Subject: Three-axis Cartesian robots for college automation cells

We equip the automation workshops of the state technical colleges, and will tender for 150 Cartesian robots a year. Each moves a gripper along three straight, square axes between a bench and the conveyor beside it. We buy spares openly for many years, so motors, guides and bearings must have standard sizes that several makers supply.

Gripper and part weigh up to 5 kg. We need a field of at least 650 mm along the bench, 300 mm across and 130 mm upright, at 800 mm/s level and 400 mm/s upright, reached within 0.2 s. Positions must repeat within ±0.05 mm.

The bench plate has two rows of eight M6 clearance holes, 104 mm apart at 120 mm pitch, and two 8 mm dowels 720 mm apart in the conveyor-side row. Its edge lies 140 mm from the pattern's centreline. Beyond it, the conveyor and its far side must stay free. The field must start within 250 mm of that centreline, and the tool face must reach from 45 mm below the plate's top to 85 mm above it. Our grippers take four M5 screws on 36 x 30 mm and two 5 mm dowels 36 mm apart on the middle line, with 24 V, signals and a 6 mm air hose.

Students make mistakes. A full-speed run past the end of an axis must not bring metal against metal, and the tool must not drop when power fails. A 12 mm test finger must not reach the moving drive parts.

The robot may take 1,600 mm of bench length and 750 mm of height in any position, and weigh 45 kg. Our cabinet feeds 1,550 W of motors at 230 V.

The workshops are dry but dusty. College technicians must be able to grease everything with the guards on, and change a cable without cutting off its plugs.

**Design reasoning**

**1. What the loads are.** The tool's farthest position is 558 mm from the base's centreline. About 11 kg hangs there: 5 kg of payload, the upright column and its carriage. Some 10 kg of arm has its centre near 270 mm. That makes 11 × 0.558 + 10 × 0.27 = 8.8 kg m, or 87 N m at rest. A stop at full motor torque loads the robot far more than the 4 m/s² of normal work, so it sizes the guides.

**2. An arm from one side.** A portal would need a second leg beyond the field, where the conveyor must stay free. I therefore use one base along the bench (X), an arm across the conveyor (Y) and an upright column (Z). The strokes are 750, 350 and 150 mm, which leaves room to shift fixtures.

**3. The column travels.** A fixed column would have to end above the tool's highest position. Its carriage would then need an arm at least 150 mm long to reach down. Instead, the Z carriage is bolted to the Y carriage, and the column moves with the tool face on its lower end. The price is a moving motor and a cable loop. The motor's top reaches 650 mm above the bench.

**4. Ball screws.** A toothed belt stretches under the accelerating force, and a broken one drops the column. Screws of 20 x 20 (X), 16 x 20 (Y) and 12 x 10 mm (Z) give 1,000, 1,000 and 500 mm/s at 3,000 rpm.

The long X screw sets its own limit. With the nut near the motor, 790 mm is free. Taken as a 17 mm steel shaft on simple supports, it whirls at about 3,290 rpm. Eighty per cent of that is 2,630 rpm, or 880 mm/s.

**5. Motors sized by the stop.** Moving and turning parts hold an estimated 25, 10 and 3 J at full speed. Thrust is torque × 2π × 0.9 / lead.

| Axis | Motor | Needed in work | Rated thrust | Peak thrust |
|---|---|---|---|---|
| X | 750 W, 2.39 N m | 50 kg × 4 m/s² = 200 N | 676 N | 2,028 N |
| Y | 400 W, 1.27 N m | 20 kg × 4 m/s² = 80 N | 359 N | 1,077 N |
| Z | 400 W, 1.27 N m | 24 kg × 2 m/s² + 98 N = 146 N | 718 N | 2,154 N |

The masses include the turning parts. X stops in 25 J / 2,028 N = 12 mm, plus 2 mm of delay and 1 mm to the sensor. The buffers stand 20 mm past the travel. A 400 W motor on X has 1,077 N. Even if its lighter rotor cut the energy to 20 J, it would need 19 mm plus the same 3 mm, and hit them.

The Z brake holds 1.3 N m. About 10 kg on a 10 mm lead asks for 98 × 0.010 / 2π = 0.16 N m.

**6. Guides far enough apart.** X has two size 20 rails, 104 mm apart, with two blocks on each. The 87 N m puts 87 / 0.104 / 2 = 420 N on a block, plus about 60 N of weight. One rail would take the whole moment across a 44 mm block, and its tilt would be magnified at the tool. A stop at 41 m/s² turns the arm with 8.8 × 41 = 360 N m. Over blocks 81 mm apart that is 2.2 kN each, against a rating of 17.8 kN.

Y has two miniature size 15 rails, and Z has one to keep the column light. A Y stop at 54 m/s² pulls the payload sideways with 270 N, 224 mm below the Z blocks. At 43 mm spacing that gives 270 × 224 / 43 = 1.4 kN a block, against 4.61 kN.

**7. A hollow beam under the arm.** The Y base has a floor only 3 mm thick in places, so it is screwed on edge to a 6063-T6 beam, 121 x 32 mm and 730 mm long. Counting only the beam's front wall, less its 4 mm deep reliefs, I = 7 × 121³/12 − 4 × 90³/12 = 0.79 × 10⁶ mm⁴. The 11 kg, 480 mm beyond the last foot screw, then bends it by 0.07 mm. Eight M6 screws and two 6 mm dowels hold it to the 15 mm adapter plate on the X carriage.

**8. Square without adjusting.** Each base has a milled shoulder for its reference rail, and each carriage has one for that rail's blocks. Dowels carry the direction on from module to module. In the adapter plate's underside, the Y base and the Z side of the cross plate, the second hole of the pair is a slot, so small errors in spacing don't matter. The nut brackets have no dowels: they find their place from the screw and are tightened last, so the nut isn't forced sideways.

**9. Closed bodies, open to the grease gun.** Side and top covers leave slots of 8 mm on X and 6 mm on Y and Z for the carriages' wings. Plugged 13 mm ports face the nipples at set positions of each axis.

**10. Cables that can be changed.** Two drag chains serve X and Y, and a clamped loop serves Z. Each power, encoder, brake and signal cable has its own keyed plug. The combs and clamps have slit jaws, so cables lift out of them with their plugs on, and the beam's bush has a 25 mm bore for plugs of up to 17 mm. One jaw in each holds the 6 mm polyurethane air hose, which runs beside the Z cables from a joiner at the X motor. At the column's top it passes over them, and two clips lead it down the column's back to the tool face. The Z junction box gives the gripper its 24 V and signals.

**Making, at 150 a year**
- Bases, side covers and beam: extruded 6063, which gives long constant sections, and T-slots in the bases. Only seats, faces and holes are machined.
- Carriages, end plates, nut brackets and joining plates: milled 6061-T6. Bores and faces that must agree are cut in one holding where they can be.
- Top covers, trays, brackets and flags: laser-cut sheet, folded where needed.
- Bearing caps: laser-cut C45, ground flat. Spacers: turned C45, ground parallel.
- X end blocks: milled acetal.
- Bought to standard sizes: 80 and 60 mm servo frames, guides, screws, bearings, couplings, buffers, sensors, chains and plugs.

**Assembly**
1. Put the slot nuts into the base, then fit rails and blocks.
2. Build the screw with nut, bracket and bearings on the bench, and lay it in.
3. Lower the carriage, press its shoulder against the blocks and bolt it. Tighten the nut bracket last.
4. Fit the remaining end plates, the foot screws of the X idle plate, buffers, coupling and motor, then covers and sensors.
5. Join beam and adapter plate, bolt them to the X carriage, and screw the Y module to the beam before its covers go on.
6. Bolt the cross plate to the Z carriage, then to the Y carriage.
7. Fit chains, lay the cables and the air hose, and test limits and brakes.

**Check against the brief**

- Payload of 5 kg: met; the guide loads in decision 6 hold with its centre at the tool face. A centre 100 mm lower raises the Z blocks' 1.4 kN to 2.0 kN. If X stops at full torque at the same moment, it adds 5 × 41 × 324 / 43 = 1.5 kN. That makes about 3.6 kN against 4.61 kN, so longer grippers need gentler stops.
- Field: met, 750 x 350 x 150 mm, starting 208 mm from the centreline.
- Conveyor and its far side: nothing stands there, and the arm stays 91 mm above the plate's top. The cable loop reaches about 850 mm from the centreline; whether that room overhead is free is still to be asked of the buyer.
- Height of the tool face: met, 54 mm below to 96 mm above. The column passes the plate's edge with 28 mm to spare.
- Speed and acceleration: met, at 2,400 of 3,000 rpm and within the rated thrusts. Above 880 mm/s, X loses its whirling margin near the motor end.
- Repeatability of ±0.05 mm: to be tested. There is no linear scale. Over 920 mm the X screw grows 0.011 mm a degree, so 5 degrees use up the 0.05 mm. Its warming and the nuts' play, which the parts list doesn't limit yet, must be worked out before release.
- Bench pattern, gripper face, signals and 24 V: met, with 2 x 8 M6 at 104 x 120 mm, 8 mm dowels 720 mm apart, M5 on 36 x 30 mm, 5 mm dowels 36 mm apart and a five-pole M8 socket.
- Air: met. A 6 mm polyurethane hose runs from the X motor's end to the tool face, with a jaw of its own in every comb and clamp on its way. The cable plugs' way through the chains has to be tested with it in place.
- Overrun: met by calculation for the controlled stop; the buffers are to be tested. By the sum in decision 5, Y needs 9 + 3 = 12 of its 16 mm, and Z 1.4 + 2 = 3.4 of its 5 mm. If the X drive fails, 25 J over 10 mm of buffer means 2.5 kN on average and about 5 kN at the peak. On a foot only as long as the X bearing block is thick, 22 mm, each of its two M6 screws would see about 8 kN. Its feet therefore reach 22 mm further toward the motor, on both sides of the coupling, so that the screws stand 33 mm instead of 11 mm from the edge it tips over and see 8 × 11 / 33 = 2.7 kN each. At the other end the same blow lands 50 mm up the idle plate, whose upper two M4 screws stand 25 mm up and alone would see 5 × 50 / 25 / 2 = 5 kN each, while class 8.8 clamps with only about 4 kN. This plate therefore has two feet on the rail seats behind the rails, each with an M6 screw 20 mm from the base's end. The blow lands 40 mm above the seats, so even alone these screws see 5 × 40 / 20 / 2 = 5 kN each, and they clamp with about 9 kN. Each foot is 27.5 mm wide and 11 mm high, and bends at its root with 5,000 × 20 / (27.5 × 11² / 6) = 180 MPa, against a yield point of 240 MPa. This is the joint to watch.
- No drop on power failure: met, 1.3 against 0.16 N m.
- Test finger: met with the ports plugged, the widest slot is 8 mm. Plugs may come out only with the drives off.
- Room: met, about 1,400 mm long with plugs. Over the whole stroke the column sweeps 704 mm, from 54 mm below the plate's top to 650 mm above it.
- Mass: met, 45 kg allowed. The budget is 32 kg; the pieces add up to an estimated 36.8 kg, to be weighed. The budget is thus missed by 4.8 kg and has to be corrected.
- Supply: met, 1,550 W at 230 V.
- Greasing: met for all guide blocks and ball nuts. The screws' fixed bearings are sealed; the floating ones have no grease port and must be ordered sealed too.
- Standard spares: met, with 80 and 60 mm servo frames, size 20 and miniature 15 guides, and bearings from 608 to 7002.
- Cable changes: to be tested. A plug of up to 17 mm has to pass through the chains' 30 x 19 mm inside, beside the other cables and the hose. If it jams, the chains need a larger inside.
- Dust: to be tested. The slots stop fingers but not fine dust, so the wipers on blocks and nuts must do the rest. They aren't in the parts list yet and must be added.

Two trade-offs remain. Over a flat table the robot needs a riser of 60 mm plus the height of tool and work. The Z cable loop swings out about 250 mm beyond the column, and the guard must leave room for it.

design.py (build123d, millimetres) builds the pieces and their assembly, and ends with product, the parts list, where each made piece names the folder of its shop programs. Part 1 of 3:

FILE: design.py
"""Cantilever Cartesian robot of three enclosed ball screw modules.

A module's own axes: x along its travel toward the motor (0 at the drive end of
the base), y across it, z up from the underside of the base.
"""

import math
from collections import defaultdict
from types import SimpleNamespace as Sizes

from build123d import *


# ---------------------------------------------------------------- standard sizes
PITCH = {3: 0.5, 4: 0.7, 5: 0.8, 6: 1.0}  # ISO 261 coarse
CLEARANCE = {3: 3.4, 4: 4.5, 5: 5.5, 6: 6.6, 8: 9.0}  # ISO 273 medium
COUNTERBORE = {3: 6.0, 4: 8.0, 5: 9.5, 6: 11.0}
CAP_HEAD = {3: (5.5, 2.5), 4: (7, 3), 5: (8.5, 4), 6: (10, 5)}  # ISO 4762: diameter, key
BUTTON_HEAD = {3: (5.7, 1.65, 2), 4: (7.6, 2.2, 2.5)}  # ISO 7380: diameter, height, key
DOWEL_SLOT = Sizes(longer=2, wider=0.02)  # than its dowel, which it stops from turning about the other one
RUN_OUT = 3  # pitches of drilled hole under a blind thread
LEAD_IN = 0.5
INSIDE_R = 5.5  # milled inside corners
DIE_R = 0.5  # corners of extrusions
SHEET = 1.0  # aluminium covers, and the X tray, which lies on the bench
Y_TRAY_T = 2.0  # aluminium
BRACKET_T, FLAG_T = 3.0, 1.5  # steel
THIN = 1.0  # stainless sheet

# ---------------------------------------------------------------- bought units
GREASE_NIPPLE_D = 6  # thread, major diameter
GREASE_NIPPLE_DEEP = 5.5  # length of the thread
GREASE_NIPPLE_AF = 7  # hexagon, across flats
GREASE_NIPPLE_BODY = 3  # height of the hexagon
GREASE_NIPPLE_ANGLE = 0  # the head's lean from the thread's axis
GREASE_NIPPLE_Z = 3  # height at which the head's axis leaves the thread's
GREASE_NIPPLE_OUT = 0  # along the head's axis to its foot
GREASE_NIPPLE_HEAD = 6.5  # diameter of the head's bead, which the coupler grips
NIPPLE_M6 = Sizes(name="Grease nipple M6", thread=GREASE_NIPPLE_D, stud=GREASE_NIPPLE_DEEP, port=7.5)  # DIN 71412 A
NIPPLE_M3 = Sizes(name="Grease nipple M3", thread=3, stud=3.5, port=5, flats=5, collar=2, neck=2.5, head=3.5, length=6)
ELBOW_M3 = Sizes(name="Elbow grease nipple", thread=3, stud=3.5, port=5, body=(4, 4, 5), at=3, head=3.5, length=7.5)  # it swivels on its stud
GUIDE_20 = Sizes(
    name="20, standard", load=17.8, rail_w=20, rail_h=17.5, waist=14.6, pitch=60, screw=5, hole=6, head=9.5, sink=8.5,
    height=30, gap=4.6, width=44, length=77.5, steel=50.5, holes=(36, 32), deep=6, ports=(0,), port_z=23.5, nipple=NIPPLE_M6, grams=300, grams_mm=2.21)
GUIDE_15 = Sizes(
    name="miniature 15, standard", load=4.61, rail_w=15, rail_h=10, waist=12.6, pitch=40, screw=3, hole=3.5, head=6, sink=4.5,
    height=16, gap=4, width=32, length=42.1, steel=26.7, holes=(20, 25), deep=4, ports=(-11.5, 11.5), port_z=9, nipple=ELBOW_M3, grams=59, grams_mm=1.06)

SCREW_20 = Sizes(
    d=20, lead=20, load=11.1, end=12, grams_mm=2.15, nut_d=39, nut_l=52, flange_d=62, flange_t=10, flats=41, circle=50, bolt=5,
    nut_grams=382, fixed="7002", floating="6002", spacer=(20, 6), lock_nut=(25, 22))
SCREW_16 = Sizes(
    d=16, lead=20, load=5.4, end=10, grams_mm=1.37, nut_d=28, nut_l=40, flange_d=48, flange_t=10, flats=32, circle=38, bolt=4,
    nut_grams=180, fixed="7001", floating="6000", spacer=(17, 5), lock_nut=(22, 19))
SCREW_12 = Sizes(
    d=12, lead=10, load=3.8, end=8, grams_mm=0.76, nut_d=24, nut_l=34, flange_d=40, flange_t=8, flats=30, circle=32, bolt=4,
    nut_grams=120, fixed="7000", floating="608", spacer=(14, 5), lock_nut=(18, 16))
BEARINGS = {"7002": (15, 32, 9), "7001": (12, 28, 8), "7000": (10, 26, 8), "6002": (15, 32, 9), "6000": (10, 26, 8), "608": (8, 22, 7)}
CIRCLIPS = {15: (14.3, 1, 2.2, 3.6), 10: (9.6, 1, 1.8, 3.3), 8: (7.6, 0.8, 1.5, 3.2)}  # DIN 471: groove, thickness, width, lug
LOCK_NUT_T = 8
STUB = 3  # of a screw, past its floating bearing

MOTOR_80 = Sizes(
    frame=80, watts=750, torque=2.39, amps=4.7, brake=2.5, grams=2800, flange=80, flange_t=7, body=72, length=162,
    cap=(40, 32), spigot=70, circle=90, bolt=6, shaft=(19, 35))
MOTOR_60 = Sizes(
    frame=60, watts=400, torque=1.27, amps=2.6, brake=1.3, grams=1500, flange=63, flange_t=7, body=63, length=124,
    cap=(36, 30), spigot=50, circle=70, bolt=5, shaft=(14, 30))
MOTOR_RPM = 3000
SPIGOT_T = 3
BRAKE_SOCKET = Sizes(at=20, height=61, foot=21, elbow=15, reach=18, thread=12)  # at: from the flange
POWER_SOCKET = Sizes(at=14, height=64, foot=26, elbow=20, reach=19, thread=16)  # at: from the rear of the body
ENCODER_SOCKET = Sizes(at=10, height=26, elbow=15, thread=12)  # at: from the rear of the cap
SOCKET_THREAD = 6
SIGNAL_PLUG = Sizes(d=17, length=13, thread=12)
POWER_PLUG = Sizes(d=22, length=18, thread=16)
COUPLING_44 = Sizes(d=44, hub=17, discs=4, bolt=(4, 14), bolt_at=15, seat=4.5, grams=140)
COUPLING_32 = Sizes(d=32, hub=12, discs=3, bolt=(3, 10), bolt_at=11, seat=3.5, grams=55)
PORT = Sizes(d=13, head=(15.5, 1), tight=0.3, long=6, short=3.5)  # holes for a grease gun's 10 mm push-on nozzle or a key, and their rubber plugs
NUT_DUCT = Sizes(at=6, above=4.5, d=2.5)  # on Y and Z, from a nipple on the nut bracket to the oil hole in the nut's body
# Two buffers take an axis's whole energy (X 25 J, Y 10 J, Z 3 J) within half their length. post: the standoff that keeps the ball nut clear meanwhile
BUFFER_16 = Sizes(d=16, stud=5, length=20, post=10)
BUFFER_12 = Sizes(d=12, stud=4, length=15, post=10)
BUFFER_10 = Sizes(d=10, stud=3, length=12, post=15)
BUFFER_STUD = 6
SENSOR = Sizes(foot=(26, 4, 7), holes=19, body=(13, 24.5, 15), fork=7, slot=5, top=26.5, trip=1, home=50)
SLOT_NUT, SLOT_NUT_BALL = (26, 2.4, 5.6), 2.5  # a sprung ball keeps it where it is put
SENSOR_BOX = Sizes(size=(34, 24, 26), centre=15, at=-23, socket=(8, 6))  # it is sold with its cable moulded in
LEAD_PLUGS = {  # IEC 61076-2 in-line plugs, one on each cable and no two of an axis alike
    "power": Sizes(d=17, length=50, thread=12, grams=18, kind="M12 S, 3 poles and earth, screened, 630 V 12 A"),
    "encoder": Sizes(d=15, length=45, thread=12, grams=14, kind="M12 A, 8 poles, screened, 30 V 2 A"),
    "brake": Sizes(d=10, length=35, thread=8, grams=5, kind="M8 A, 3 poles, 60 V 3 A"),
    "signal": Sizes(d=15, length=45, thread=12, grams=12, kind="M12 A, 12 poles, 30 V 1.5 A")}
LUG = Sizes(ring=8, t=0.8, barrel=4, length=13, z=42)  # earth terminal
ARM_EARTHS = {"Y": (-70, 36), "Z": (-70, 24)}  # where the earth leads of Y and Z end on the X drive plate

# ---------------------------------------------------------------- what all modules share
SEAM = 29  # between base and side cover
WALL = 6
LEDGE_W, LEDGE_H = 9.5, 8.5  # head of the wall
LEDGE_HOLE = 5.5  # screws in the ledge, from the outside
TRAY_SLOT, SENSOR_SLOT = 8.5, 17.5  # heights of the T-slots
T_SLOT = Sizes(mouth=3.4, lip=1.5, width=6, depth=4.5)  # for M3 slot nuts
SHOULDER_W, SHOULDER_H, SHOULDER_PLAY, SEAT_STOCK = 2.5, 2.5, 0.3, 0.5  # rail seats
COVER_WALL, COVER_FLANGE, COVER_BEAD = 1.5, 1.8, (8, 3.6)  # side covers
END_SCREW_Z, END_DOWEL = 5.5, 3
GAP = 1  # round the slider's wings
PROUD = 1  # of the slider, beside the body
BLADE_OUT = 18  # sensor flag, from the side of the body
BEARING_CAP_T, CAP_NIP = 3.8, 0.6  # the cap stands off its plate and nips the outer rings, even if each is 0.25 under its width
PILOT_T = 2
END_CAP_GRIP = 6  # under the heads of the end caps' screws
END_CAP_STEP, END_CAP_NOTCH = 0.5, 2  # the caps pass over the clamp strips and their screws

HOUSING = Sizes(width=68, below=30, above=21, length=42, bore=34, screws=(56, 26), window=(28, 24), window_at=25, cover=38)
MOTOR_PLATE = Sizes(size=(68, 63), t=14, bore=28)
X_MOTOR_PLATE = Sizes(t=10, corner=5, pilot=48, bore=24, screws=(53, 28))
X_BLOCK = Sizes(t=22, width=86, top=62, feet=123, foot_h=12, screw=55, dowel=46.5)
X_BLOCK_FEET = Sizes(inner=27, length=22, height=X_BLOCK.foot_h)  # toward the motor, on both sides of the coupling
X_IDLE_FEET = Sizes(inner=34, length=26, height=11, screw=(48, 20))  # behind the rails; screw: from the middle, from the base's end
X_END_BLOCK = Sizes(length=36, low=74, high=92.5, screw_at=21, screw_z=80.5)
X_WELL = Sizes(length=132, y=(28, 55))  # pockets in the X slider's deck
X_STRIP_SCREWS = (13, 68)  # into the side covers: from the end, from the middle
TOOL_FACE = Sizes(holes=(36, 30), centre=29, bolt=5, dowel=5)
X_FLAG = Sizes(width=58, holes=48, step=6.5, plate=38, tongue=50.5, tongue_w=10)
X_LIMIT_FLAG = Sizes(**vars(X_FLAG) | {"tongue_w": 30})  # on the far side
FLAG = Sizes(width=28, holes=16, step=6.5, plate=13, tongue=22, tongue_w=24)
FLAG_TOP = 4

# ---------------------------------------------------------------- the three modules
# The limit sensors trip 1 past each end of the travel; the buffers stand 20 (X), 16 (Y) and 5 (Z) past it.
# The flag's tongue keeps a tripped limit sensor dark until the buffers have given half their length.
X = Sizes(
    name="X", length=1082, width=170, height=70, groove=38.5, axis=41, motor=MOTOR_80, drive_t=10, idle_t=15,
    cover_screws=[18 + 245 * k for k in range(5)], strip=(25, 10, 148), strip_screw=5, flag=X_LIMIT_FLAG, flag_z=89,
    slider_at=-605, slider_l=162, wing=57, wing_t=6, head=73, top=95, cap_l=39, cap_z=87,
    travel=(-336, 414), home=1, screw=SCREW_20, shoulder=-70, coupling=COUPLING_44,
    guide=GUIDE_20, rails=(-52, 52), rail_l=970, rail_at=-566, rail_bolt=18, seat=10, blocks=81, block_bolt=12,
    floor=2.5, rib=41.5, end_screw=56, end_dowel=47, port_at=-8.5, lip=(4, 4),
    deck=52, tunnel=(21, 61.5), hump=(26, 65), table=(6, 81, 152), table_dowel=(5, 0, 152),
    nut_side=-1, bracket_t=10, bracket=[(28, 18), (28, 41, INSIDE_R), (73, 41), (73, 58), (36, 58, INSIDE_R), (28, 64)],
    bracket_bolt=(5, 20), bracket_screws=[(37, 46), (48, 46)], bearing_cap=(50, 40), cap_screws=(4, 39, 28),
    buffer=BUFFER_16, drive_buffer=(34.5, 46), idle_buffer=(62, 49.5))
Y = Sizes(
    name="Y", length=554, width=106, height=55, groove=48, axis=35, motor=MOTOR_60, drive_t=19, idle_t=14,
    cover_screws=[20, 277, 534], strip=(0, 14, 98), strip_screw=7, flag=FLAG, flag_z=60.5,
    slider_at=-94, slider_l=102, wing=30, wing_t=4, head=56, top=65, cap_l=19, cap_z=60.5,
    travel=(-338, 12), home=1, screw=SCREW_16, shoulder=0, coupling=COUPLING_32,
    guide=GUIDE_15, rails=(-26.5, 26.5), rail_l=496, rail_at=-257, rail_bolt=10, seat=6, blocks=54, block_bolt=12,
    floor=3, rib=18.5, end_screw=44, end_dowel=37.5, port_at=-375, lip=(2, 2),
    deck=36, tunnel=(8.5, 44), hump=(20, 48), table=(4, 92, 96), table_dowel=(4, 66, 96),
    nut_side=-1, bracket_t=30, bracket=[(40, 18), (40, 52)],
    bracket_bolt=(5, 20), bracket_screws=[(30, 29)], bearing_cap=(44, 33), cap_screws=(3, 34, 23),
    buffer=BUFFER_12, drive_buffer=(30, 30), idle_buffer=(32, 43))
Z = Sizes(
    name="Z", length=311, width=80, height=51, groove=46, axis=33, motor=MOTOR_60, drive_t=19, idle_t=14,
    cover_screws=[20, 291], strip=(0, 14, 72), strip_screw=7, flag=FLAG, flag_z=56.5,
    slider_at=-156, slider_l=86, wing=21, wing_t=4, head=52, top=61, cap_l=19, cap_z=56.5,
    travel=(-95, 55), home=-1, screw=SCREW_12, shoulder=0, coupling=COUPLING_32,
    guide=GUIDE_15, rails=(0,), rail_l=264, rail_at=-176, rail_bolt=10, seat=6, blocks=43, block_bolt=12,
    floor=3, rib=20, end_screw=31, end_dowel=23.5, port_at=-165, lip=(4, 2),
    deck=47.5, tunnel=(7.5, 41), hump=None, table=(4, 50, 64), table_dowel=(4, 0, 64),
    nut_side=1, bracket_t=26, bracket=[(8, 18), (14, 21, INSIDE_R), (29, 21), (29, 48)],
    bracket_bolt=(3, 12), bracket_screws=[(24.5, 26), (24.5, 43)], bearing_cap=(40, 30), cap_screws=(3, 32, 20),
    buffer=BUFFER_10, drive_buffer=(25.5, 34.5), idle_buffer=(25, 34.5))
MODULES = (X, Y, Z)
CORNER_RIB_H = 9  # of the Y and Z bases
X_MOUNT = Sizes(bolt=6, pitch=120, count=8, dowel=8, dowels=720)  # from below into both rail seats, between the rails' screws
Y_MOUNT = Sizes(bolt=5, apart=25, screws=(-18, -205, -355, -505), dowel=5, dowels=(-37, -197))  # the upper rail shuts the dowels in

# ---------------------------------------------------------------- what joins the modules
ADAPTER = Sizes(x=(-55, 69), y=(-92, 86), t=15, pockets=((-50, -21), (9, 64)), pocket=(132, 12))
ADAPTER_TOP = X.top + ADAPTER.t
BEAM = Sizes(face=4, t=32, height=121, top=16.5, slope_from=92, y=(-85, 645), front=7, wall=3.5, floor=9, webs=(57, 87), bead=(70, 7, 3.5))
BEAM_LINE = BEAM.face - BEAM.t / 2
BEAM_SCREWS, BEAM_DOWELS, BEAM_DOWEL = (-78, -65, -39, -26, 26, 39, 65, 78), (-52, 52), 6
BEAM_RELIEF = Sizes(y=((175, 311), (345, 467), (495, 617)), height=90, depth=4)  # between the pads that carry the Y module
CABLE_HOLE = Sizes(y=0, z=129, d=28, bore=25, barb=0.4)  # through the beam; each lead's in-line plug passes beside the other cables
ARM_Z, ARM_START = 170, 126  # middle of the Y module, drive end of its base
ARM_SLIDER = ARM_START - Y.slider_at
ARM_FACE = BEAM.face + Y.top
CROSS_PLATE = Sizes(length=118, t=17, flange=5, pad=82, pocket=(50, 72, 13), notch=52)
COLUMN_X = ARM_FACE + CROSS_PLATE.t + Z.top

X.at = Pos(-X.slider_at, 0, 0)
Y.at = Plane((BEAM.face, ARM_START, ARM_Z), x_dir=(0, -1, 0), z_dir=(1, 0, 0)).location
Z.at = Plane((COLUMN_X, ARM_SLIDER, ARM_Z - Z.slider_at), x_dir=(0, 0, 1), z_dir=(-1, 0, 0)).location
X.fixed, X.moving = "frame", "x carriage"
Y.fixed, Y.moving = "x carriage", "y carriage"
Z.fixed, Z.moving = "z column", "y carriage"  # Z hangs by its slider, and its body travels

# ---------------------------------------------------------------- drag chains
LINK = Sizes(pitch=35, height=25, width=42, inside=(30, 19), bar=16, pin=8, back=0.5, neck=7.5, foot=0.5, end=34, tip=13, screws=(25, 14.4),
             step=(4, 0.6), dimple=(7, 8, 2), grams=13)
PIN_HEIGHT = LINK.height / 2 + LINK.foot  # of an end link, over what it is screwed to
# lying: the last pin that stays down on the tray over the whole travel
X_CHAIN = Sizes(name="X", links=37, lying=19, radius=42, swing=50, fixed=(556, -147, SHEET + PIN_HEIGHT), moving=(-16, -147, 133), turn=180, module=X)
Y_CHAIN = Sizes(name="Y", links=18, lying=8, radius=58, swing=36, fixed=(-51, 168, ADAPTER_TOP + PIN_HEIGHT),
                moving=(-51, ARM_SLIDER + LINK.screws[0], 242), turn=90, module=Y)
X_TRAY = Sizes(x=(-525, 590), edge=-181, lip=9, upstand=13.5, nuts=(-400, -85, 230, 545))
Y_TRAY = Sizes(y=(134, 645), edge=-71, lip=10, screws=(160, 315, 470, 625))
X_BRACKET_W, Y_BRACKET_W, LOOP_BRACKET_W = 34, 40, 40
X_BRACKET_SCREWS = (17, 102.5)  # apart, height
Y_BRACKET_SCREWS = (18, 48.5)  # apart, height over the middle of the arm

# ---------------------------------------------------------------- cable ways
# The cables of an axis lie in three rows of two. The sixth place is for the air hose of the user's tool, which runs with the Z cables.
CABLE_D = {"power": 6, "hose": 6, "encoder": 5, "signal": 5, "brake": 3.5, "earth": 3.5}
LANE, ROWS = 3.5, (-4.8, 1.2, 6)  # from the middle of a bundle
LANES = dict(zip(CABLE_D, [(side * LANE, row) for row in ROWS for side in (-1, 1)]))  # y and z at the fixed end of the X chain
JAW = Sizes(grip=0.4, slit=1)  # rubber jaws are so much smaller than their cables, and are slit to take them from the side
COMB = Sizes(t=6, at=17, height=21, foot=1, rise=3)  # strain relief in an end link; it lifts the cables over the nuts
CLAMP = Sizes(insert=(12, 18, 20), squeeze=0.5, band=1, screws=29, ears=36)
HOSE_CLIP = Sizes(t=1.5, width=10, ring=9, beside=9, height=5, at=(-36, -286), y=27)  # at, y: their screws in the underside of the Z base
HOSE_JOINER = Sizes(d=12, length=36)
# Behind the column the Z cables make a C between two clamps, which opens and closes with the stroke and stays over R60
LOOP = Sizes(x=150, centre=380, low=(345, 190), high=(315, 403), jog=296, drop=312)  # low, high: y and z of the clamps
LOOP_LOW_SCREWS = (54, (20, 31))  # on the cross plate
LOOP_HIGH_SCREWS = 10  # apart, on the motor plate
TAILS, TAIL_PITCH = {"X": (815, 55), "Y": (710, -200), "Z": (710, -124)}, 19  # x and y of each axis's first in-line plug
ARM_CLAMP_X = 30  # under the Y chain bracket

# ---------------------------------------------------------------- sketches and holes
UP = (Align.CENTER, Align.CENTER, Align.MIN)
DOWN = (Align.CENTER, Align.CENTER, Align.MAX)
WAYS = {"+X": (1, 0, 0), "-X": (-1, 0, 0), "+Y": (0, 1, 0), "-Y": (0, -1, 0), "+Z": (0, 0, 1), "-Z": (0, 0, -1)}
BOTH = (-1, 1)


def profile(corners, plane=Plane.XY):
    """The sketch of an outline whose corners are (x, y) or (x, y, radius)."""
    with BuildSketch(plane) as sketch:
        with BuildLine():
            Polyline(*[c[:2] for c in corners], close=True)
        make_face()
        for radius in sorted({c[2] for c in corners if len(c) > 2}):
            spots = [c[:2] for c in corners if c[2:] == (radius,)]
            fillet([v for v in sketch.vertices() if any(math.dist(s, (v.X, v.Y)) < 1e-6 for s in spots)], radius)
    return sketch.sketch


def rounded(corners, radius):
    return [c if len(c) > 2 else (*c, radius) for c in corners]


def rectangle(x0, x1, y0, y1, radius=0):
    corners = [(x0, y0), (x1, y0), (x1, y1), (x0, y1)]
    return rounded(corners, radius) if radius else corners


def centred(width, height, radius=0):
    return rectangle(-width / 2, width / 2, -height / 2, height / 2, radius)


def symmetric(half):
    return half + [(-c[0], *c[1:]) for c in reversed(half)]


def grid(dx, dy, z, x=0, y=0):
    return [(x + i * dx / 2, y + j * dy / 2, z) for i, j in ((-1, -1), (1, -1), (1, 1), (-1, 1))]


def pairs(spots, z):
    return [(side * x, y, z) for side in BOTH for x, y in spots]


def folded(line, t):
    """The section of a sheet whose middle follows a line of square bends, each with an inside radius of t."""
    points = [Vector(*p) for p in line]
    normals = [Vector(a.Y - b.Y, b.X - a.X).normalized() for a, b in zip(points, points[1:])]
    faces = []
    for side in BOTH:
        face = [tuple(points[0] + normals[0] * side * t / 2)[:2]]
        for p, a, b in zip(points[1:], normals, normals[1:]):
            face.append((*tuple(p + (a + b) * side * t / 2)[:2], t if a.cross(b).Z * side > 0 else 2 * t))
        faces.append(face + [tuple(points[-1] + normals[-1] * side * t / 2)[:2]])
    return faces[0] + faces[1][::-1]


def holes(kind, d, depth, face, at, through=False, head=0, sink=0, slot=False):
    """Like holes whose mouths lie at the given points of a face. kind: drill, tap, ream, mill (a recess) or bore (an H7 seat)."""
    return Sizes(kind=kind, d=d, depth=depth, face=face, at=at, through=through, head=head, sink=sink, slot=slot)


def dowel_slot(h):
    """The outline to which the second of two dowel holes is drawn out, in line with the first."""
    (first, _, _), (x, y, _) = h.at
    width, length = h.d + DOWEL_SLOT.wider, h.d + DOWEL_SLOT.longer
    return Sizes(centre=(x, y), width=width, length=length, turn=90 if first == x else 0)


def clearance(size, depth, face, at, grip=None):
    """Through holes for screws, counterbored where they are to leave a grip under the head."""
    return holes("drill", CLEARANCE[size], depth, face, at, True, *((COUNTERBORE[size], depth - grip) if grip else ()))


def cut_holes(table):
    """Cuts a table of holes into the part that is being built."""
    for h in table.values():
        with Locations(*[Plane(p, z_dir=WAYS[h.face]).location for p in h.at]):
            Cylinder(h.d / 2, h.depth, align=DOWN, mode=Mode.SUBTRACT)
            if h.head:
                Cylinder(h.head / 2, h.sink, align=DOWN, mode=Mode.SUBTRACT)
            if h.kind == "tap" and not h.through:
                Cylinder((h.d - PITCH[h.d]) / 2, h.depth + RUN_OUT * PITCH[h.d], align=DOWN, mode=Mode.SUBTRACT)
            if h.kind == "bore":
                Cone(h.d / 2, h.d / 2 + LEAD_IN, LEAD_IN, align=DOWN, mode=Mode.SUBTRACT)
        if h.slot:
            slot = dowel_slot(h)
            with BuildSketch(Plane.XY.offset(h.at[1][2])) as outline:
                with Locations(slot.centre):
                    SlotOverall(slot.length, slot.width, rotation=slot.turn)
            extrude(outline.sketch, h.depth, dir=-Vector(WAYS[h.face]), mode=Mode.SUBTRACT)


def add_pilot(d, at, face):
    """Adds a chamfered round register to the part that is being built."""
    with Locations(Plane(at, z_dir=WAYS[face]).location):
        Cylinder(d / 2, PILOT_T - LEAD_IN, align=UP)
        with Locations((0, 0, PILOT_T)):
            Cone(d / 2, d / 2 - LEAD_IN, LEAD_IN, align=DOWN)


def pilot_d(bore):
    return bore - 0.03


# ---------------------------------------------------------------- bases and covers
def shoulder_top(m):
    return CORNER_RIB_H if m is Y else m.seat + SHOULDER_H


def base_section(m, stock=0):
    """Floor, rail seats with their shoulders, and walls with two T-slots; stock is left on seats and shoulders for milling."""
    out, t = m.width / 2, T_SLOT
    half = [(out, 0, 1)]
    for z in (TRAY_SLOT, SENSOR_SLOT):
        lower = [(out, -t.mouth / 2), (out - t.lip, -t.mouth / 2), (out - t.lip, -t.width / 2), (out - t.depth, -t.width / 2)]
        half += [(y, z + dz) for y, dz in lower] + [(y, z - dz) for y, dz in reversed(lower)]
    half += [(out, SEAM, 1), (out - LEDGE_W, SEAM), (out - LEDGE_W, SEAM - LEDGE_H), (out - WALL, SEAM - LEDGE_H - 1)]
    edge = m.rails[-1] + m.guide.rail_w / 2
    if m is X:
        half += [(out - WALL, m.floor), (edge + SHOULDER_W, m.floor), (edge + SHOULDER_W, shoulder_top(m))]
    elif m is Y:
        half += [(out - WALL, CORNER_RIB_H)]
    else:
        half += [(out - WALL, CORNER_RIB_H), (m.rib, CORNER_RIB_H), (m.rib, m.floor), (edge + SHOULDER_W, m.floor), (edge + SHOULDER_W, shoulder_top(m))]
    sides = []
    for play in (0, SHOULDER_PLAY):  # the first shoulder sets its rail straight; the other stands clear
        side = rounded(half, DIE_R) + [(edge + play - stock, shoulder_top(m)), (edge + play - stock, m.seat + stock)]
        sides.append(side + ([(m.rib, m.seat + stock), (m.rib, m.floor, DIE_R)] if len(m.rails) > 1 else []))
    return sides[0] + [(-c[0], *c[1:]) for c in reversed(sides[1])]


def rail_screws(m):
    count = int((m.rail_l - 14) // m.guide.pitch) + 1
    return [(k - (count - 1) / 2) * m.guide.pitch for k in range(count)]


def end_screws(m):
    return [(m.end_screw, END_SCREW_Z), (m.width / 2 - LEDGE_HOLE, SEAM - LEDGE_H / 2)]


def base_holes(m):
    table = {
        "rail screws": holes("tap", m.guide.screw, m.seat, "+Z", [(m.rail_at + x, y, m.seat) for y in m.rails for x in rail_screws(m)], True),
        "side cover screws": holes("tap", 3, 5, "+Z", [(-x, s * (m.width / 2 - LEDGE_HOLE), SEAM) for s in BOTH for x in m.cover_screws])}
    if m is not X:
        for side, face in zip((1, -1), ("+Y", "-Y")[:len(m.rails)]):
            table[f"grease port {face}"] = holes("drill", PORT.d, LEDGE_W + 0.5, face, [(m.port_at, side * m.width / 2, m.seat + m.guide.port_z)])
    if m is Y:
        table["mounting holes"] = clearance(Y_MOUNT.bolt, m.floor, "+Z", [(x, s * Y_MOUNT.apart / 2, m.floor) for s in BOTH for x in Y_MOUNT.screws])
        table["module dowels"] = holes("ream", Y_MOUNT.dowel, m.seat, "+Z", [(x, m.rails[0], m.seat) for x in Y_MOUNT.dowels], True, slot=True)
    if m is X:
        stations = [m.rail_at + (k - (X_MOUNT.count - 1) / 2) * X_MOUNT.pitch for k in range(X_MOUNT.count)]
        table["mounting holes"] = holes("tap", X_MOUNT.bolt, m.seat, "+Z", [(x, y, m.seat) for y in m.rails for x in stations], True)
        table["bench dowels"] = holes("ream", X_MOUNT.dowel, m.seat, "+Z", [(m.rail_at + s * X_MOUNT.dowels / 2, m.rails[-1], m.seat) for s in BOTH], True)
        middle = m.shoulder + X_BLOCK.t / 2
        table["bearing block screws"] = holes("tap", 6, m.seat, "+Z", [(middle, s * X_BLOCK.screw, m.seat) for s in BOTH], True)
        table["bearing block dowels"] = holes("ream", END_DOWEL, 6, "+Z", [(middle, s * X_BLOCK.dowel, m.seat) for s in BOTH])
        y, x = X_IDLE_FEET.screw
        table["idle foot screws"] = holes("tap", 6, m.seat, "+Z", [(x - m.length, s * y, m.seat) for s in BOTH], True)
    if m is Z:
        table["hose clip screws"] = holes("tap", 3, 6, "-Z", [(x, HOSE_CLIP.y, 0) for x in HOSE_CLIP.at])
    for end, face, x in (("drive", "+X", 0), ("idle", "-X", -m.length)):
        table[f"{end} plate screws"] = holes("tap", 4, 10, face, [(x, y, z) for y, z, _ in pairs(end_screws(m), 0)])
        table[f"{end} plate dowels"] = holes("ream", END_DOWEL, 6, face, [(x, s * m.end_dowel, END_SCREW_Z) for s in BOTH])
    return table


def base(m):
    with BuildPart() as part:
        extrude(profile(base_section(m), Plane.YZ), m.length, dir=WAYS["-X"])
        cut_holes(base_holes(m))
    return part.part


def side_cover_section(m):
    out, inner, opening = m.width / 2, m.width / 2 - COVER_WALL, m.wing + m.wing_t + GAP
    groove = [(out, m.groove - 0.8), (out - 0.4, m.groove), (out, m.groove + 0.8)]
    wide, thick = COVER_BEAD  # on X, it takes the threads of the clamp strips' screws
    tip = [(opening, m.height - thick), (opening + wide, m.height - thick), (opening + wide + 2, m.height - COVER_FLANGE)] if m is X else [(opening, m.height - COVER_FLANGE)]
    inside = [(opening, m.height), *tip, (inner, m.height - COVER_FLANGE),
              (inner, SEAM + COVER_FLANGE), (out - LEDGE_W, SEAM + COVER_FLANGE), (out - LEDGE_W, SEAM)]
    return [(out, SEAM, 1), *groove, (out, m.height, 1.5), *rounded(inside, DIE_R)]


def side_cover_holes(m, far):
    spots = [(m.length / 2 - x, m.width / 2 - LEDGE_HOLE) for x in m.cover_screws]
    table = {"key holes": holes("drill", COUNTERBORE[3], COVER_FLANGE, "+Z", [(*p, m.height) for p in spots], True),
             "screw holes": clearance(3, COVER_FLANGE, "+Z", [(*p, SEAM + COVER_FLANGE) for p in spots])}
    if m is X:
        table["clamp strip screws"] = holes("tap", 3, COVER_BEAD[1], "+Z", pairs([(m.length / 2 - X_STRIP_SCREWS[0], X_STRIP_SCREWS[1])], m.height), True)
    if far:  # on X for the key of the coupling's screw, on Y and Z for greasing the ball nut
        z = m.axis + (m.coupling.bolt_at if m is X else NUT_DUCT.above)
        table["port"] = holes("drill", PORT.d, COVER_WALL, "+Y", [(m.length / 2 + m.port_at, m.width / 2, z)], True)
    return table


def side_cover(m, far=False, mirrored=False):
    with BuildPart() as part:
        extrude(profile(side_cover_section(m), Plane.YZ), m.length / 2, both=True)
        cut_holes(side_cover_holes(m, far))
        if mirrored:
            mirror(about=Plane.XZ, mode=Mode.REPLACE)
    return part.part


def strip_screw_y(m):
    return m.wing - 9


def top_cover_outline(m):
    return centred(m.length + 2 * m.strip[1], 2 * (m.wing - GAP))


def top_cover_holes(m):
    return {"screw holes": clearance(3, SHEET, "+Z", grid(m.length + 2 * m.strip_screw, 2 * strip_screw_y(m), SHEET))}


X_COVER_LINE = symmetric([(SHEET / 2 + GAP - X.wing, -8), (SHEET / 2 + GAP - X.wing, SHEET / 2)])  # folded edges
X_COVER_FOLD = X.length - 4
X_COVER_TAB = 2 * (X.wing - GAP - 2 * SHEET)


def top_cover(m):
    with BuildPart() as part:
        if m is X:
            extrude(profile(folded(X_COVER_LINE, SHEET), Plane.YZ), X_COVER_FOLD / 2, both=True)
            Box(m.length + 2 * m.strip[1], X_COVER_TAB, SHEET, align=UP)
        else:
            extrude(profile(top_cover_outline(m)), SHEET)
        cut_holes(top_cover_holes(m))
    return part.part


def strip_outline(m):
    inward, outward, width = m.strip
    return rectangle(-inward, outward, -width / 2, width / 2, 1.5)


def strip_holes(m):
    spots = [(m.strip_screw, strip_screw_y(m))] + [(-X_STRIP_SCREWS[0], X_STRIP_SCREWS[1])] * (m is X)
    return {"screw holes": clearance(3, SHEET, "+Z", [(x, s * y, SHEET) for x, y in spots for s in BOTH])}


def add_feet(feet, t):
    """Adds two feet, which lie on the rail seats of X, to the motor side of the plate that is being built."""
    for s in BOTH:
        foot = rectangle(*sorted((s * feet.inner, s * X_BLOCK.feet / 2)), X.seat, X.seat + feet.height, 1)
        extrude(profile(foot, Plane.XY.offset(t)), feet.length, dir=WAYS["+Z"])


def plate(outline, t, table, feet=None):
    with BuildPart() as part:
        extrude(profile(outline), t, dir=WAYS["+Z"])
        if feet:
            add_feet(feet, t)
        cut_holes(table)
    return part.part


def sheet_piece(line, t, length, table):
    with BuildPart() as part:
        extrude(profile(folded(line, t), Plane.YZ), length / 2, both=True)
        cut_holes(table)
    return part.part


# ---------------------------------------------------------------- plates across a module: x across, y up, z toward the motor
def end_plate_outline(m):
    return symmetric([(m.width / 2, 0, 1), (m.width / 2, m.height, 1.5)])


def end_plate_holes(m, t, outside):
    outer, screw = (t, m.strip_screw) if outside == "+Z" else (0, t - m.strip_screw)
    return {"screw holes": clearance(4, t, outside, pairs(end_screws(m), outer), grip=5.5),
            "dowels": holes("ream", END_DOWEL, t if outer else 7, "+Z", pairs([(m.end_dowel, END_SCREW_Z)], t), bool(outer)),  # blind in the idle plates
            "clamp strip screws": holes("tap", 3, 7, "+Y", pairs([(strip_screw_y(m), m.height - SHEET)], screw))}


def buffer_holes(m, spot, face, z):
    return {"buffers": holes("tap", m.buffer.stud, BUFFER_STUD + 1.5, face, pairs([spot], z))}


def fixed_bearing_holes(m, t):
    _, outer, width = BEARINGS[m.screw.fixed]
    size, dx, dy = m.cap_screws
    return {"bearing seat": holes("bore", outer, 2 * width - CAP_NIP, "-Z", [(0, m.axis, 0)]),
            "shoulder": holes("mill", outer - 4, t, "-Z", [(0, m.axis, 0)], True),
            "cap screws": holes("tap", size, 9.5, "-Z", grid(dx, dy, 0, y=m.axis)),
            **buffer_holes(m, m.drive_buffer, "-Z", 0)}


def x_grease_ports(t, outside, *more):
    """In line with the nipples of the guide blocks, which are greased with the slider at that end."""
    spots = [(y, X.seat + X.guide.port_z) for y in X.rails] + list(more)
    return holes("drill", PORT.d, t, outside, [(*p, t if outside == "+Z" else 0) for p in spots], True)


def drive_plate_holes(m):
    table = {**end_plate_holes(m, m.drive_t, "+Z"), "earth screw": holes("tap", 4, 6.5, "+X", [(m.width / 2, LUG.z, m.drive_t / 2)])}
    if m is X:
        return {**table, "register": holes("bore", X_MOTOR_PLATE.pilot, m.drive_t, "+Z", [(0, m.axis, m.drive_t)], True),
                "motor plate screws": clearance(5, m.drive_t, "+Z", grid(*X_MOTOR_PLATE.screws, m.drive_t, y=m.axis)),
                "arm earth screws": holes("tap", 4, m.drive_t, "+Z", [(*p, m.drive_t) for p in ARM_EARTHS.values()], True),
                "grease ports": x_grease_ports(m.drive_t, "+Z")}
    return {**table, **fixed_bearing_holes(m, m.drive_t + PILOT_T),
            "housing screws": holes("tap", 4, 10, "+Z", grid(*HOUSING.screws, m.drive_t, y=m.axis)),
            "tool earth screw": holes("tap", 3, 7, "-X", [(-m.width / 2, 36, 5)])}


def idle_plate_holes(m):
    _, outer, width = BEARINGS[m.screw.floating]
    table = {**end_plate_holes(m, m.idle_t, "-Z"), **buffer_holes(m, m.idle_buffer, "+Z", m.idle_t),
             "bearing seat": holes("bore", outer, width + STUB + 1.5, "+Z", [(0, m.axis, m.idle_t)])}
    if m is X:
        table["grease ports"] = x_grease_ports(m.idle_t, "-Z", (m.nut_side * m.screw.circle / 2, m.axis))
        f = X_IDLE_FEET
        table["foot screws"] = clearance(6, f.height, "+Y", pairs([(f.screw[0], m.seat + f.height)], m.idle_t + f.screw[1]))
    if m is Z:
        table["tool screws"] = holes("tap", TOOL_FACE.bolt, 9, "-Z", grid(*TOOL_FACE.holes, 0, y=TOOL_FACE.centre))
        table["tool dowels"] = holes("ream", TOOL_FACE.dowel, 7, "-Z", pairs([(TOOL_FACE.holes[0] / 2, TOOL_FACE.centre)], 0))
    return table


def end_plate(m, t, table, pilot=False, feet=None):
    with BuildPart() as part:
        extrude(profile(end_plate_outline(m)), t, dir=WAYS["+Z"])
        with Locations((0, m.height, 0)):  # the top cover lies flush in this notch
            Box(2 * m.wing, 2 * SHEET, t, align=UP, mode=Mode.SUBTRACT)
        if pilot:
            add_pilot(pilot_d(HOUSING.bore), (0, m.axis, t), "+Z")
        if feet:
            add_feet(feet, t)
        cut_holes(table)
    return part.part


def bearing_block_outline():
    b, foot = X_BLOCK, X.seat + X_BLOCK.foot_h
    return rounded(symmetric([(b.feet / 2, X.seat), (b.feet / 2, foot), (b.width / 2, foot, INSIDE_R), (b.width / 2, b.top, 4)]), 1)


def bearing_block_holes():
    b, foot = X_BLOCK, X.seat + X_BLOCK.foot_h
    return {**fixed_bearing_holes(X, b.t),
            "screw holes": clearance(6, b.foot_h, "+Y", pairs([(b.screw, foot)], b.t / 2)),
            "dowels": holes("ream", END_DOWEL, 7, "-Y", pairs([(b.dowel, X.seat)], b.t / 2))}


def bearing_cap_outline(m):
    return centred(*m.bearing_cap, 3)


def bearing_cap_holes(m):
    size, dx, dy = m.cap_screws
    return {"bore": holes("mill", BEARINGS[m.screw.fixed][1] - 4, BEARING_CAP_T, "-Z", [(0, 0, 0)], True),
            "screw holes": clearance(size, BEARING_CAP_T, "-Z", grid(dx, dy, 0))}


def spacer(m):
    outer, length = m.screw.spacer
    with BuildPart() as part:
        Cylinder(outer / 2, length, align=UP)
        Hole(spacer_bore(m) / 2)
    return part.part


def spacer_bore(m):
    return BEARINGS[m.screw.fixed][0] + 0.1


def motor_screws(motor, z):
    return grid(motor.circle / math.sqrt(2), motor.circle / math.sqrt(2), z)


def motor_face_holes(motor, t, bore):
    """The face of an 80 mm (spigot 70, circle 90) or a 60 mm (spigot 50, circle 70) servo frame."""
    return {"motor register": holes("bore", motor.spigot, SPIGOT_T + 0.5, "+Z", [(0, 0, t)]),
            "shaft hole": holes("mill", bore, t + PILOT_T, "+Z", [(0, 0, t)], True),
            "motor screws": holes("tap", motor.bolt, t, "+Z", motor_screws(motor, t), True)}


def cornered(side, corner):
    half = side / 2
    return symmetric([(half - corner, -half), (half, corner - half), (half, half - corner), (half - corner, half)])


def x_motor_plate_holes():
    p, floor = X_MOTOR_PLATE, X_MOTOR_PLATE.t - SPIGOT_T - 0.5
    return {**motor_face_holes(MOTOR_80, p.t, p.bore), "screw holes": holes("tap", 5, floor, "+Z", grid(*p.screws, floor), True)}


def motor_plate_holes():
    p = MOTOR_PLATE
    return {**motor_face_holes(MOTOR_60, p.t, p.bore), "screw holes": clearance(4, p.t, "+Z", grid(*HOUSING.screws, p.t), grip=5),
            "loop bracket screws": holes("tap", 4, 6.5, "+X", [(p.size[0] / 2, s * LOOP_HIGH_SCREWS / 2, p.t / 2) for s in BOTH])}


X_MOTOR_PLATE_OUTLINE = rounded(cornered(MOTOR_80.flange, X_MOTOR_PLATE.corner), 2)
MOTOR_PLATE_OUTLINE = centred(*MOTOR_PLATE.size, 2)
HOUSING_OUTLINE = rectangle(-HOUSING.width / 2, HOUSING.width / 2, -HOUSING.below, HOUSING.above, 2)
HOUSING_WINDOW = [(x, HOUSING.window_at + z, r) for x, z, r in centred(*HOUSING.window, 3.5)]  # for the key of the coupling's screws


def motor_plate(outline, t, register, table):
    with BuildPart() as part:
        extrude(profile(outline), t, dir=WAYS["+Z"])
        add_pilot(pilot_d(register), (0, 0, 0), "-Z")
        cut_holes(table)
    return part.part


def housing_holes():
    h = HOUSING
    return {"bore": holes("bore", h.bore, h.length, "+Z", [(0, 0, h.length)], True),
            "screw holes": clearance(4, h.length, "+Z", grid(*h.screws, h.length)),
            "right cover screw": holes("tap", 3, 6, "+X", [(h.width / 2, -5, h.cover / 2)]),
            "left cover screw": holes("tap", 3, 6, "-X", [(-h.width / 2, -5, h.cover / 2)])}


def make_coupling_housing():
    with BuildPart() as part:
        extrude(profile(HOUSING_OUTLINE), HOUSING.length)
        cut_holes(housing_holes())
        extrude(profile(HOUSING_WINDOW, Plane.XZ), HOUSING.above, dir=WAYS["+Y"], mode=Mode.SUBTRACT)
    return part.part


COUPLING_COVER_LINE = symmetric([(-(HOUSING.width + THIN) / 2, -HOUSING.below), (-(HOUSING.width + THIN) / 2, HOUSING.above + THIN / 2)])


def coupling_cover_holes():
    z = housing_holes()["left cover screw"].at[0][1]
    return {face: clearance(3, THIN, face, [(0, s * (HOUSING.width / 2 + THIN), z)]) for s, face in zip(BOTH, ("-Y", "+Y"))}


# ---------------------------------------------------------------- sliders
def block_top(m):
    return m.seat + m.guide.height


def deck_half(m):
    return m.width / 2 - LEDGE_W - GAP


def cap_screw_y(m):
    return (m.wing + m.width / 2) / 2


def block_grip(m):
    return m.block_bolt - m.guide.deep + 0.75


def shelf(m):
    """The top of the deck outside the wings; the outer screws of the guide blocks bear on it."""
    return block_top(m) + block_grip(m) if len(m.rails) > 1 else m.deck


def block_datum(m):
    """The side of the reference rail's blocks that is pressed against the slider's shoulder."""
    return m.rails[-1] - m.guide.width / 2


def slider_section(m):
    """A deck on the guide blocks, a tunnel for the screw, and two wings that rise beside the top cover into mounting heads."""
    out, wing, low = m.width / 2 + PROUD, m.wing + m.wing_t, block_top(m)
    half = [m.tunnel, (m.tunnel[0], low), (deck_half(m), low), (deck_half(m), shelf(m)), (wing, shelf(m)), (wing, m.head), (out, m.head),
            (out, m.top), (m.wing, m.top), (m.wing, m.deck)]
    return symmetric(half + ([(m.hump[0], m.deck), m.hump] if m.hump else []))


def slider_wells(m):
    return [rectangle(-X_WELL.length / 2, X_WELL.length / 2, *sorted(s * y for y in X_WELL.y), INSIDE_R) for s in BOTH if m is X]


def table_dowels(m, z):
    return grid(*m.table_dowel[1:], z)[::2]


def slider_holes(m):
    g, end, out = m.guide, m.slider_l / 2, m.width / 2 + PROUD
    spots = [p[:2] for y in m.rails for s in BOTH for p in grid(*g.holes, 0, s * m.blocks / 2, y)]
    grip = block_grip(m)
    size, dx, dy = m.table
    inner = m.hump[1] if m is Y else m.deck
    table = {"inner block screws": clearance(g.screw, inner - block_top(m), "+Z", [(*p, inner) for p in spots if abs(p[1]) < m.wing], grip)}
    if len(m.rails) > 1:
        table["outer block screws"] = clearance(g.screw, m.top - block_top(m), "+Z", [(*p, m.top) for p in spots if abs(p[1]) > m.wing], grip)
    table["table screws"] = holes("tap", size, min(14, m.top - m.head), "+Z", grid(dx, dy, m.top), m is not X)
    table["table dowels"] = holes("ream", m.table_dowel[0], 5, "+Z", table_dowels(m, m.top))
    if m is Y:
        table["chain bracket screws"] = holes("tap", 4, m.top - m.head, "+Z", pairs([(Y_BRACKET_SCREWS[0] / 2, -Y_BRACKET_SCREWS[1])], m.top), True)
    table["nut bracket screws"] = holes("tap", m.bracket_bolt[0], 2 * m.bracket_bolt[0] + 1.5, "+X" if m.nut_side > 0 else "-X",
                                        [(m.nut_side * end, y, z) for y, z, _ in pairs(m.bracket_screws, 0)])
    for s, sign in zip(BOTH, "-+"):
        table[f"end cap screws {sign}X"] = holes("tap", 3, 7, sign + "X", [(s * end, k * cap_screw_y(m), m.cap_z) for k in BOTH])
        if s > 0 or m is X:
            table[f"flag screws {sign}Y"] = holes("tap", 3, 6, sign + "Y", [(k * m.flag.holes / 2, s * out, m.flag_z) for k in BOTH])
    return table


def slider(m):
    with BuildPart() as part:
        extrude(profile(slider_section(m), Plane.YZ), m.slider_l / 2, both=True)
        with Locations((0, block_datum(m), block_top(m))):  # the shoulder that sets the slider square to its rails
            Box(m.slider_l, *m.lip, align=(Align.CENTER, Align.MAX, Align.MAX))
        for well in slider_wells(m):
            extrude(profile(well, Plane.XY.offset(shelf(m))), m.deck - shelf(m), mode=Mode.SUBTRACT)
        cut_holes(slider_holes(m))
    return part.part


def nut_screws(m, z, y=0):
    return grid(m.screw.circle * math.cos(math.radians(30)), m.screw.circle / 2, z, y=y)


def nut_bracket_outline(m):
    return rounded(symmetric(m.bracket), 2)


def nut_bracket_holes(m):
    """The bracket has no dowel: it finds its place on the slider's end from the screw, and is tightened last."""
    t, (size, length) = m.bracket_t, m.bracket_bolt
    table = {"nut seat": holes("bore", m.screw.nut_d, t, "+Z", [(0, m.axis, t)], True),
             "nut screws": holes("tap", m.screw.bolt, 10, "+Z", nut_screws(m, t, m.axis), m is X),
             "screw holes": clearance(size, t, "+Z", pairs(m.bracket_screws, t), grip=None if m is X else length - 2 * size)}
    if m is not X:
        half, face = m.bracket[-1][0], "+X" if m.nut_side > 0 else "-X"
        mouth = [(m.nut_side * half, m.axis + NUT_DUCT.above, NUT_DUCT.at)]
        table["nipple"] = holes("tap", NIPPLE_M3.thread, NIPPLE_M3.port, face, mouth)
        table["grease duct"] = holes("drill", NUT_DUCT.d, half - m.screw.d / 2, face, mouth, True)
    return table


def end_cap_outline(m):
    out = m.width / 2 + PROUD
    return [(0, -out), (m.cap_l, -out, 3), (m.cap_l, out, 3), (0, out)]


def end_cap(m):
    with BuildPart() as part:
        extrude(profile(end_cap_outline(m)), m.top - m.head - 2 * END_CAP_STEP, dir=WAYS["+Z"])
        Box(2 * m.cap_l, 2 * m.wing, END_CAP_NOTCH, align=UP, mode=Mode.SUBTRACT)
        cut_holes(end_cap_holes(m))
    return part.part


def end_cap_holes(m):
    return {"screw holes": clearance(3, m.cap_l, "+X", [(m.cap_l, s * cap_screw_y(m), m.cap_z - m.head - END_CAP_STEP) for s in BOTH], END_CAP_GRIP)}


X_END_BLOCK_W = X.width / 2 - X.wing
X_END_BLOCK_OUTLINE = rectangle(0, X_END_BLOCK.length, -X_END_BLOCK_W / 2, X_END_BLOCK_W / 2, 1)
X_CAP_TOP = X.top - X.head - END_CAP_STEP
X_CAP_LINE = symmetric([(-(X.width + THIN) / 2, 0), (-(X.width + THIN) / 2, X_CAP_TOP - THIN / 2)])
X_CAP_FRONT = [(0, X_CAP_TOP - THIN / 2), (X.cap_l - THIN / 2, X_CAP_TOP - THIN / 2), (X.cap_l - THIN / 2, 1)]
X_CAP_SIDE_L, X_CAP_FRONT_W = X.cap_l - 2 * THIN, X.width - 2 * THIN


def x_end_block_holes():
    b = X_END_BLOCK
    table = {"screw hole": clearance(3, b.length, "+X", [(b.length, 0, X.cap_z - b.low)], END_CAP_GRIP)}
    for s, face in zip(BOTH, ("-Y", "+Y")):
        table[f"cap screw {face}"] = holes("tap", 3, 8, face, [(b.screw_at, s * X_END_BLOCK_W / 2, b.screw_z - b.low)])
    return table


def x_end_cap_holes():
    b = X_END_BLOCK
    return {face: clearance(3, THIN, face, [(b.screw_at, s * (X.width / 2 + THIN), b.screw_z - X.head)]) for s, face in zip(BOTH, ("-Y", "+Y"))}


def make_x_end_cap():
    with BuildPart() as part:
        extrude(profile(folded(X_CAP_LINE, THIN), Plane.YZ), X_CAP_SIDE_L, dir=WAYS["+X"])
        extrude(profile(folded(X_CAP_FRONT, THIN), Plane.XZ), X_CAP_FRONT_W / 2, both=True)
        cut_holes(x_end_cap_holes())
    return part.part


def flag_line(f):
    return [(FLAG_T / 2, FLAG_TOP), (FLAG_T / 2, -f.step), (BLADE_OUT - PROUD, -f.step), (BLADE_OUT - PROUD, -f.plate)]


def flag_holes(f):
    return {"screw holes": clearance(3, FLAG_T, "+Y", [(s * f.holes / 2, FLAG_T, 0) for s in BOTH])}


def flag(f):
    with BuildPart() as part:
        extrude(profile(folded(flag_line(f), FLAG_T), Plane.YZ), f.width / 2, both=True)
        with Locations((0, BLADE_OUT - PROUD, -f.plate)):
            Box(f.tongue_w, FLAG_T, f.tongue - f.plate, align=DOWN)
        cut_holes(flag_holes(f))
    return part.part


# ---------------------------------------------------------------- adapter plate, beam and cross plate
ADAPTER_OUTLINE = rectangle(*ADAPTER.x, *ADAPTER.y, 1.5)
ADAPTER_POCKETS = [rectangle(*x, -ADAPTER.pocket[0] / 2, ADAPTER.pocket[0] / 2, 9) for x in ADAPTER.pockets]
X_BRACKET_X = X_CHAIN.moving[0] + LINK.screws[0]


def adapter_holes():
    t, (size, dx, dy) = ADAPTER.t, X.table
    return {"slider screws": clearance(size, t, "+Z", grid(dx, dy, t), grip=8.5),
            "slider dowels": holes("ream", X.table_dowel[0], 6, "-Z", table_dowels(X, 0), slot=True),
            "beam screws": clearance(6, t, "-Z", [(BEAM_LINE, y, 0) for y in BEAM_SCREWS], grip=7),
            "beam dowels": holes("ream", BEAM_DOWEL, 7, "+Z", [(BEAM_LINE, y, t) for y in BEAM_DOWELS]),
            "bracket screws": holes("tap", 4, 8.5, "-Y", [(X_BRACKET_X + s * X_BRACKET_SCREWS[0] / 2, ADAPTER.y[0], X_BRACKET_SCREWS[1] - X.top) for s in BOTH])}


def make_adapter_plate():
    with BuildPart() as part:
        extrude(profile(ADAPTER_OUTLINE), ADAPTER.t)
        for pocket in ADAPTER_POCKETS:
            extrude(profile(pocket), ADAPTER.pocket[1], mode=Mode.SUBTRACT)
        cut_holes(adapter_holes())
    return part.part


def beam_section():
    """The outline and its three cells."""
    b, back = BEAM, BEAM.face - BEAM.t
    outline = [(back, 0), (b.face, 0), (b.face, b.height), (b.face - b.top, b.height, 1.5), (back, b.slope_from, 1.5)]
    left, right, web = back + b.wall, b.face - b.front, b.wall / 2
    lean = (b.t - b.top) / (b.height - b.slope_from)
    slope = back + b.wall * math.hypot(1, lean)
    roof, (bead_z, bead_h, bead_t) = b.height - b.wall, b.bead
    bead = [(left, bead_z + bead_h), (left + bead_t, bead_z + bead_h / 2), (left + bead_t, bead_z - bead_h / 2), (left, bead_z - bead_h)]
    cells = [rectangle(left, right, b.floor, b.webs[0] - web),
             rectangle(left, right, b.webs[0] + web, b.webs[1] - web) + bead,
             [(left, b.webs[1] + web), (right, b.webs[1] + web), (right, roof), (slope + lean * (roof - b.slope_from), roof)]]
    return outline, [rounded(cell, 1.5) for cell in cells]


def beam_holes():
    mount, middle = Y_MOUNT, ARM_Z - ADAPTER_TOP
    return {"module screws": holes("tap", mount.bolt, BEAM.front, "+X", [(BEAM.face, ARM_START - x, middle + s * mount.apart / 2) for s in BOTH for x in mount.screws], True),
            "module dowels": holes("ream", mount.dowel, 5, "+X", [(BEAM.face, ARM_START - x, middle - Y.rails[0]) for x in mount.dowels]),
            "cable hole": holes("mill", CABLE_HOLE.d, BEAM.t, "+X", [(BEAM.face, CABLE_HOLE.y, CABLE_HOLE.z - ADAPTER_TOP)], True),
            "adapter screws": holes("tap", 6, BEAM.floor, "-Z", [(BEAM_LINE, y, 0) for y in BEAM_SCREWS], True),
            "dowels": holes("ream", BEAM_DOWEL, 6, "-Z", [(BEAM_LINE, y, 0) for y in BEAM_DOWELS]),
            "tray screws": holes("tap", 4, BEAM.floor, "-Z", [(BEAM_LINE, y, 0) for y in Y_TRAY.screws], True)}


BEAM_POCKETS = [rectangle(*y, *[ARM_Z - ADAPTER_TOP + s * BEAM_RELIEF.height / 2 for s in BOTH], 12) for y in BEAM_RELIEF.y]


def make_beam():
    outline, cells = beam_section()
    end, length = Plane.XZ.offset(-BEAM.y[0]), BEAM.y[1] - BEAM.y[0]
    with BuildPart() as part:
        extrude(profile(outline, end), length, dir=WAYS["+Y"])
        for cell in cells:
            extrude(profile(cell, end), length, dir=WAYS["+Y"], mode=Mode.SUBTRACT)
        for pocket in BEAM_POCKETS:
            extrude(profile(pocket, Plane.YZ.offset(BEAM.face)), BEAM_RELIEF.depth, dir=WAYS["-X"], mode=Mode.SUBTRACT)
        cut_holes(beam_holes())
    return part.part


CROSS_PLATE_OUTLINE = centred(CROSS_PLATE.length, Y.width + 2 * PROUD, 2)
CROSS_PLATE_NOTCH = rectangle(-CROSS_PLATE.notch / 2, CROSS_PLATE.notch / 2, CROSS_PLATE.pad / 2, Y.width / 2 + 2 * INSIDE_R, INSIDE_R)  # for the chain bracket
CROSS_PLATE_PAD = centred(CROSS_PLATE.pad, CROSS_PLATE.pad, 2)
CROSS_PLATE_POCKET = centred(*CROSS_PLATE.pocket[:2], 9)

def cross_plate_holes():
    p = CROSS_PLATE
    return {"Y slider screws": clearance(Y.table[0], p.flange, "+Z", grid(*Y.table[1:], p.flange)),
            "Y slider dowels": holes("ream", Y.table_dowel[0], p.flange, "+Z", table_dowels(Y, p.flange), True),
            "Z slider screws": clearance(Z.table[0], p.t, "-Z", grid(Z.table[2], Z.table[1], 0), grip=6.5),
            "Z slider dowels": holes("ream", Z.table_dowel[0], 6, "+Z", pairs([(Z.table_dowel[2] / 2, 0)], p.t), slot=True),
            "loop bracket screws": holes("tap", 4, p.flange, "+Z", [(LOOP_LOW_SCREWS[0], y, p.flange) for y in LOOP_LOW_SCREWS[1]], True)}


def make_cross_plate():
    with BuildPart() as part:
        extrude(profile(CROSS_PLATE_OUTLINE), CROSS_PLATE.flange)
        extrude(profile(CROSS_PLATE_PAD), CROSS_PLATE.t)
        extrude(profile(CROSS_PLATE_POCKET), CROSS_PLATE.pocket[2], mode=Mode.SUBTRACT)
        extrude(profile(CROSS_PLATE_NOTCH), CROSS_PLATE.flange, mode=Mode.SUBTRACT)
        cut_holes(cross_plate_holes())
    return part.part


# ---------------------------------------------------------------- chain trays and brackets, bent about x
X_TRAY_MID, X_TRAY_L = sum(X_TRAY.x) / 2, X_TRAY.x[1] - X_TRAY.x[0]
Y_TRAY_MID, Y_TRAY_L = sum(Y_TRAY.y) / 2, Y_TRAY.y[1] - Y_TRAY.y[0]
X_BRACKET_TOP = X_CHAIN.moving[2] + PIN_HEIGHT + BRACKET_T - X.top
Y_BRACKET_TOP = Y_CHAIN.moving[2] + PIN_HEIGHT + BRACKET_T - ARM_Z
Y_BRACKET_FACE = ARM_FACE + BRACKET_T
X_TRAY_LINE = [(X_TRAY.edge, X_TRAY.lip), (X_TRAY.edge, SHEET / 2), (-(X.width + SHEET) / 2, SHEET / 2), (-(X.width + SHEET) / 2, X_TRAY.upstand)]
Y_TRAY_LINE = [(Y_TRAY.edge, -Y_TRAY.lip), (Y_TRAY.edge, -Y_TRAY_T / 2), (-2, -Y_TRAY_T / 2)]
X_BRACKET_LINE = [(X_CHAIN.moving[1] - LINK.width / 2, X_BRACKET_TOP - BRACKET_T / 2), (ADAPTER.y[0] - BRACKET_T / 2, X_BRACKET_TOP - BRACKET_T / 2), (ADAPTER.y[0] - BRACKET_T / 2, 1)]
Y_BRACKET_LINE = [(Y_CHAIN.moving[0] - LINK.width / 2, Y_BRACKET_TOP - BRACKET_T / 2), (Y_BRACKET_FACE - BRACKET_T / 2, Y_BRACKET_TOP - BRACKET_T / 2),
                  (Y_BRACKET_FACE - BRACKET_T / 2, Y_BRACKET_SCREWS[1] - 6.5)]


def x_tray_holes():
    screws = [(x - X_TRAY_MID + s * SENSOR.holes / 2, -X.width / 2 - SHEET, TRAY_SLOT) for x in X_TRAY.nuts for s in BOTH]
    studs = [(X_CHAIN.fixed[0] + LINK.screws[0] - X_TRAY_MID, X_CHAIN.fixed[1] + s * LINK.screws[1] / 2, 0) for s in BOTH]
    return {"screw holes": clearance(3, SHEET, "-Y", screws), "studs": holes("drill", 3, SHEET, "-Z", studs, True)}


def y_tray_holes():
    spots = [(Y_TRAY_MID - Y_CHAIN.fixed[1] + LINK.screws[0], Y_CHAIN.fixed[0] + s * LINK.screws[1] / 2, -Y_TRAY_T) for s in BOTH]
    return {"screw holes": clearance(4, Y_TRAY_T, "-Z", [(Y_TRAY_MID - y, BEAM_LINE, -Y_TRAY_T) for y in Y_TRAY.screws]),
            "chain screws": clearance(3, Y_TRAY_T, "-Z", spots)}


def x_chain_bracket_holes():
    apart, z = X_BRACKET_SCREWS
    return {"screw holes": clearance(4, BRACKET_T, "-Y", pairs([(apart / 2, ADAPTER.y[0] - BRACKET_T)], z - X.top)),
            "chain screws": clearance(3, BRACKET_T, "+Z", [(0, X_CHAIN.moving[1] + s * LINK.screws[1] / 2, X_BRACKET_TOP) for s in BOTH])}


def y_chain_bracket_holes():
    apart, z = Y_BRACKET_SCREWS
    return {"screw holes": clearance(4, BRACKET_T, "+Y", pairs([(apart / 2, Y_BRACKET_FACE)], z)),
            "chain screws": clearance(3, BRACKET_T, "+Z", [(0, Y_CHAIN.moving[0] + s * LINK.screws[1] / 2, Y_BRACKET_TOP) for s in BOTH]),
            "clamp screws": holes("tap", 3, BRACKET_T, "+Z", [(0, ARM_CLAMP_X + s * CLAMP.screws / 2, Y_BRACKET_TOP) for s in BOTH], True)}


# ---------------------------------------------------------------- brackets of the Z loop: x upright, y and z along the robot's x and y
LOOP_SEAT = LOOP.x - CLAMP.insert[2] / 2
LOOP_LEG, LOOP_LOW_FOOT = LOOP_SEAT - BRACKET_T / 2, ARM_FACE + CROSS_PLATE.flange + BRACKET_T / 2
LOOP_HIGH_FOOT = ARM_SLIDER + (MOTOR_PLATE.size[0] + BRACKET_T) / 2
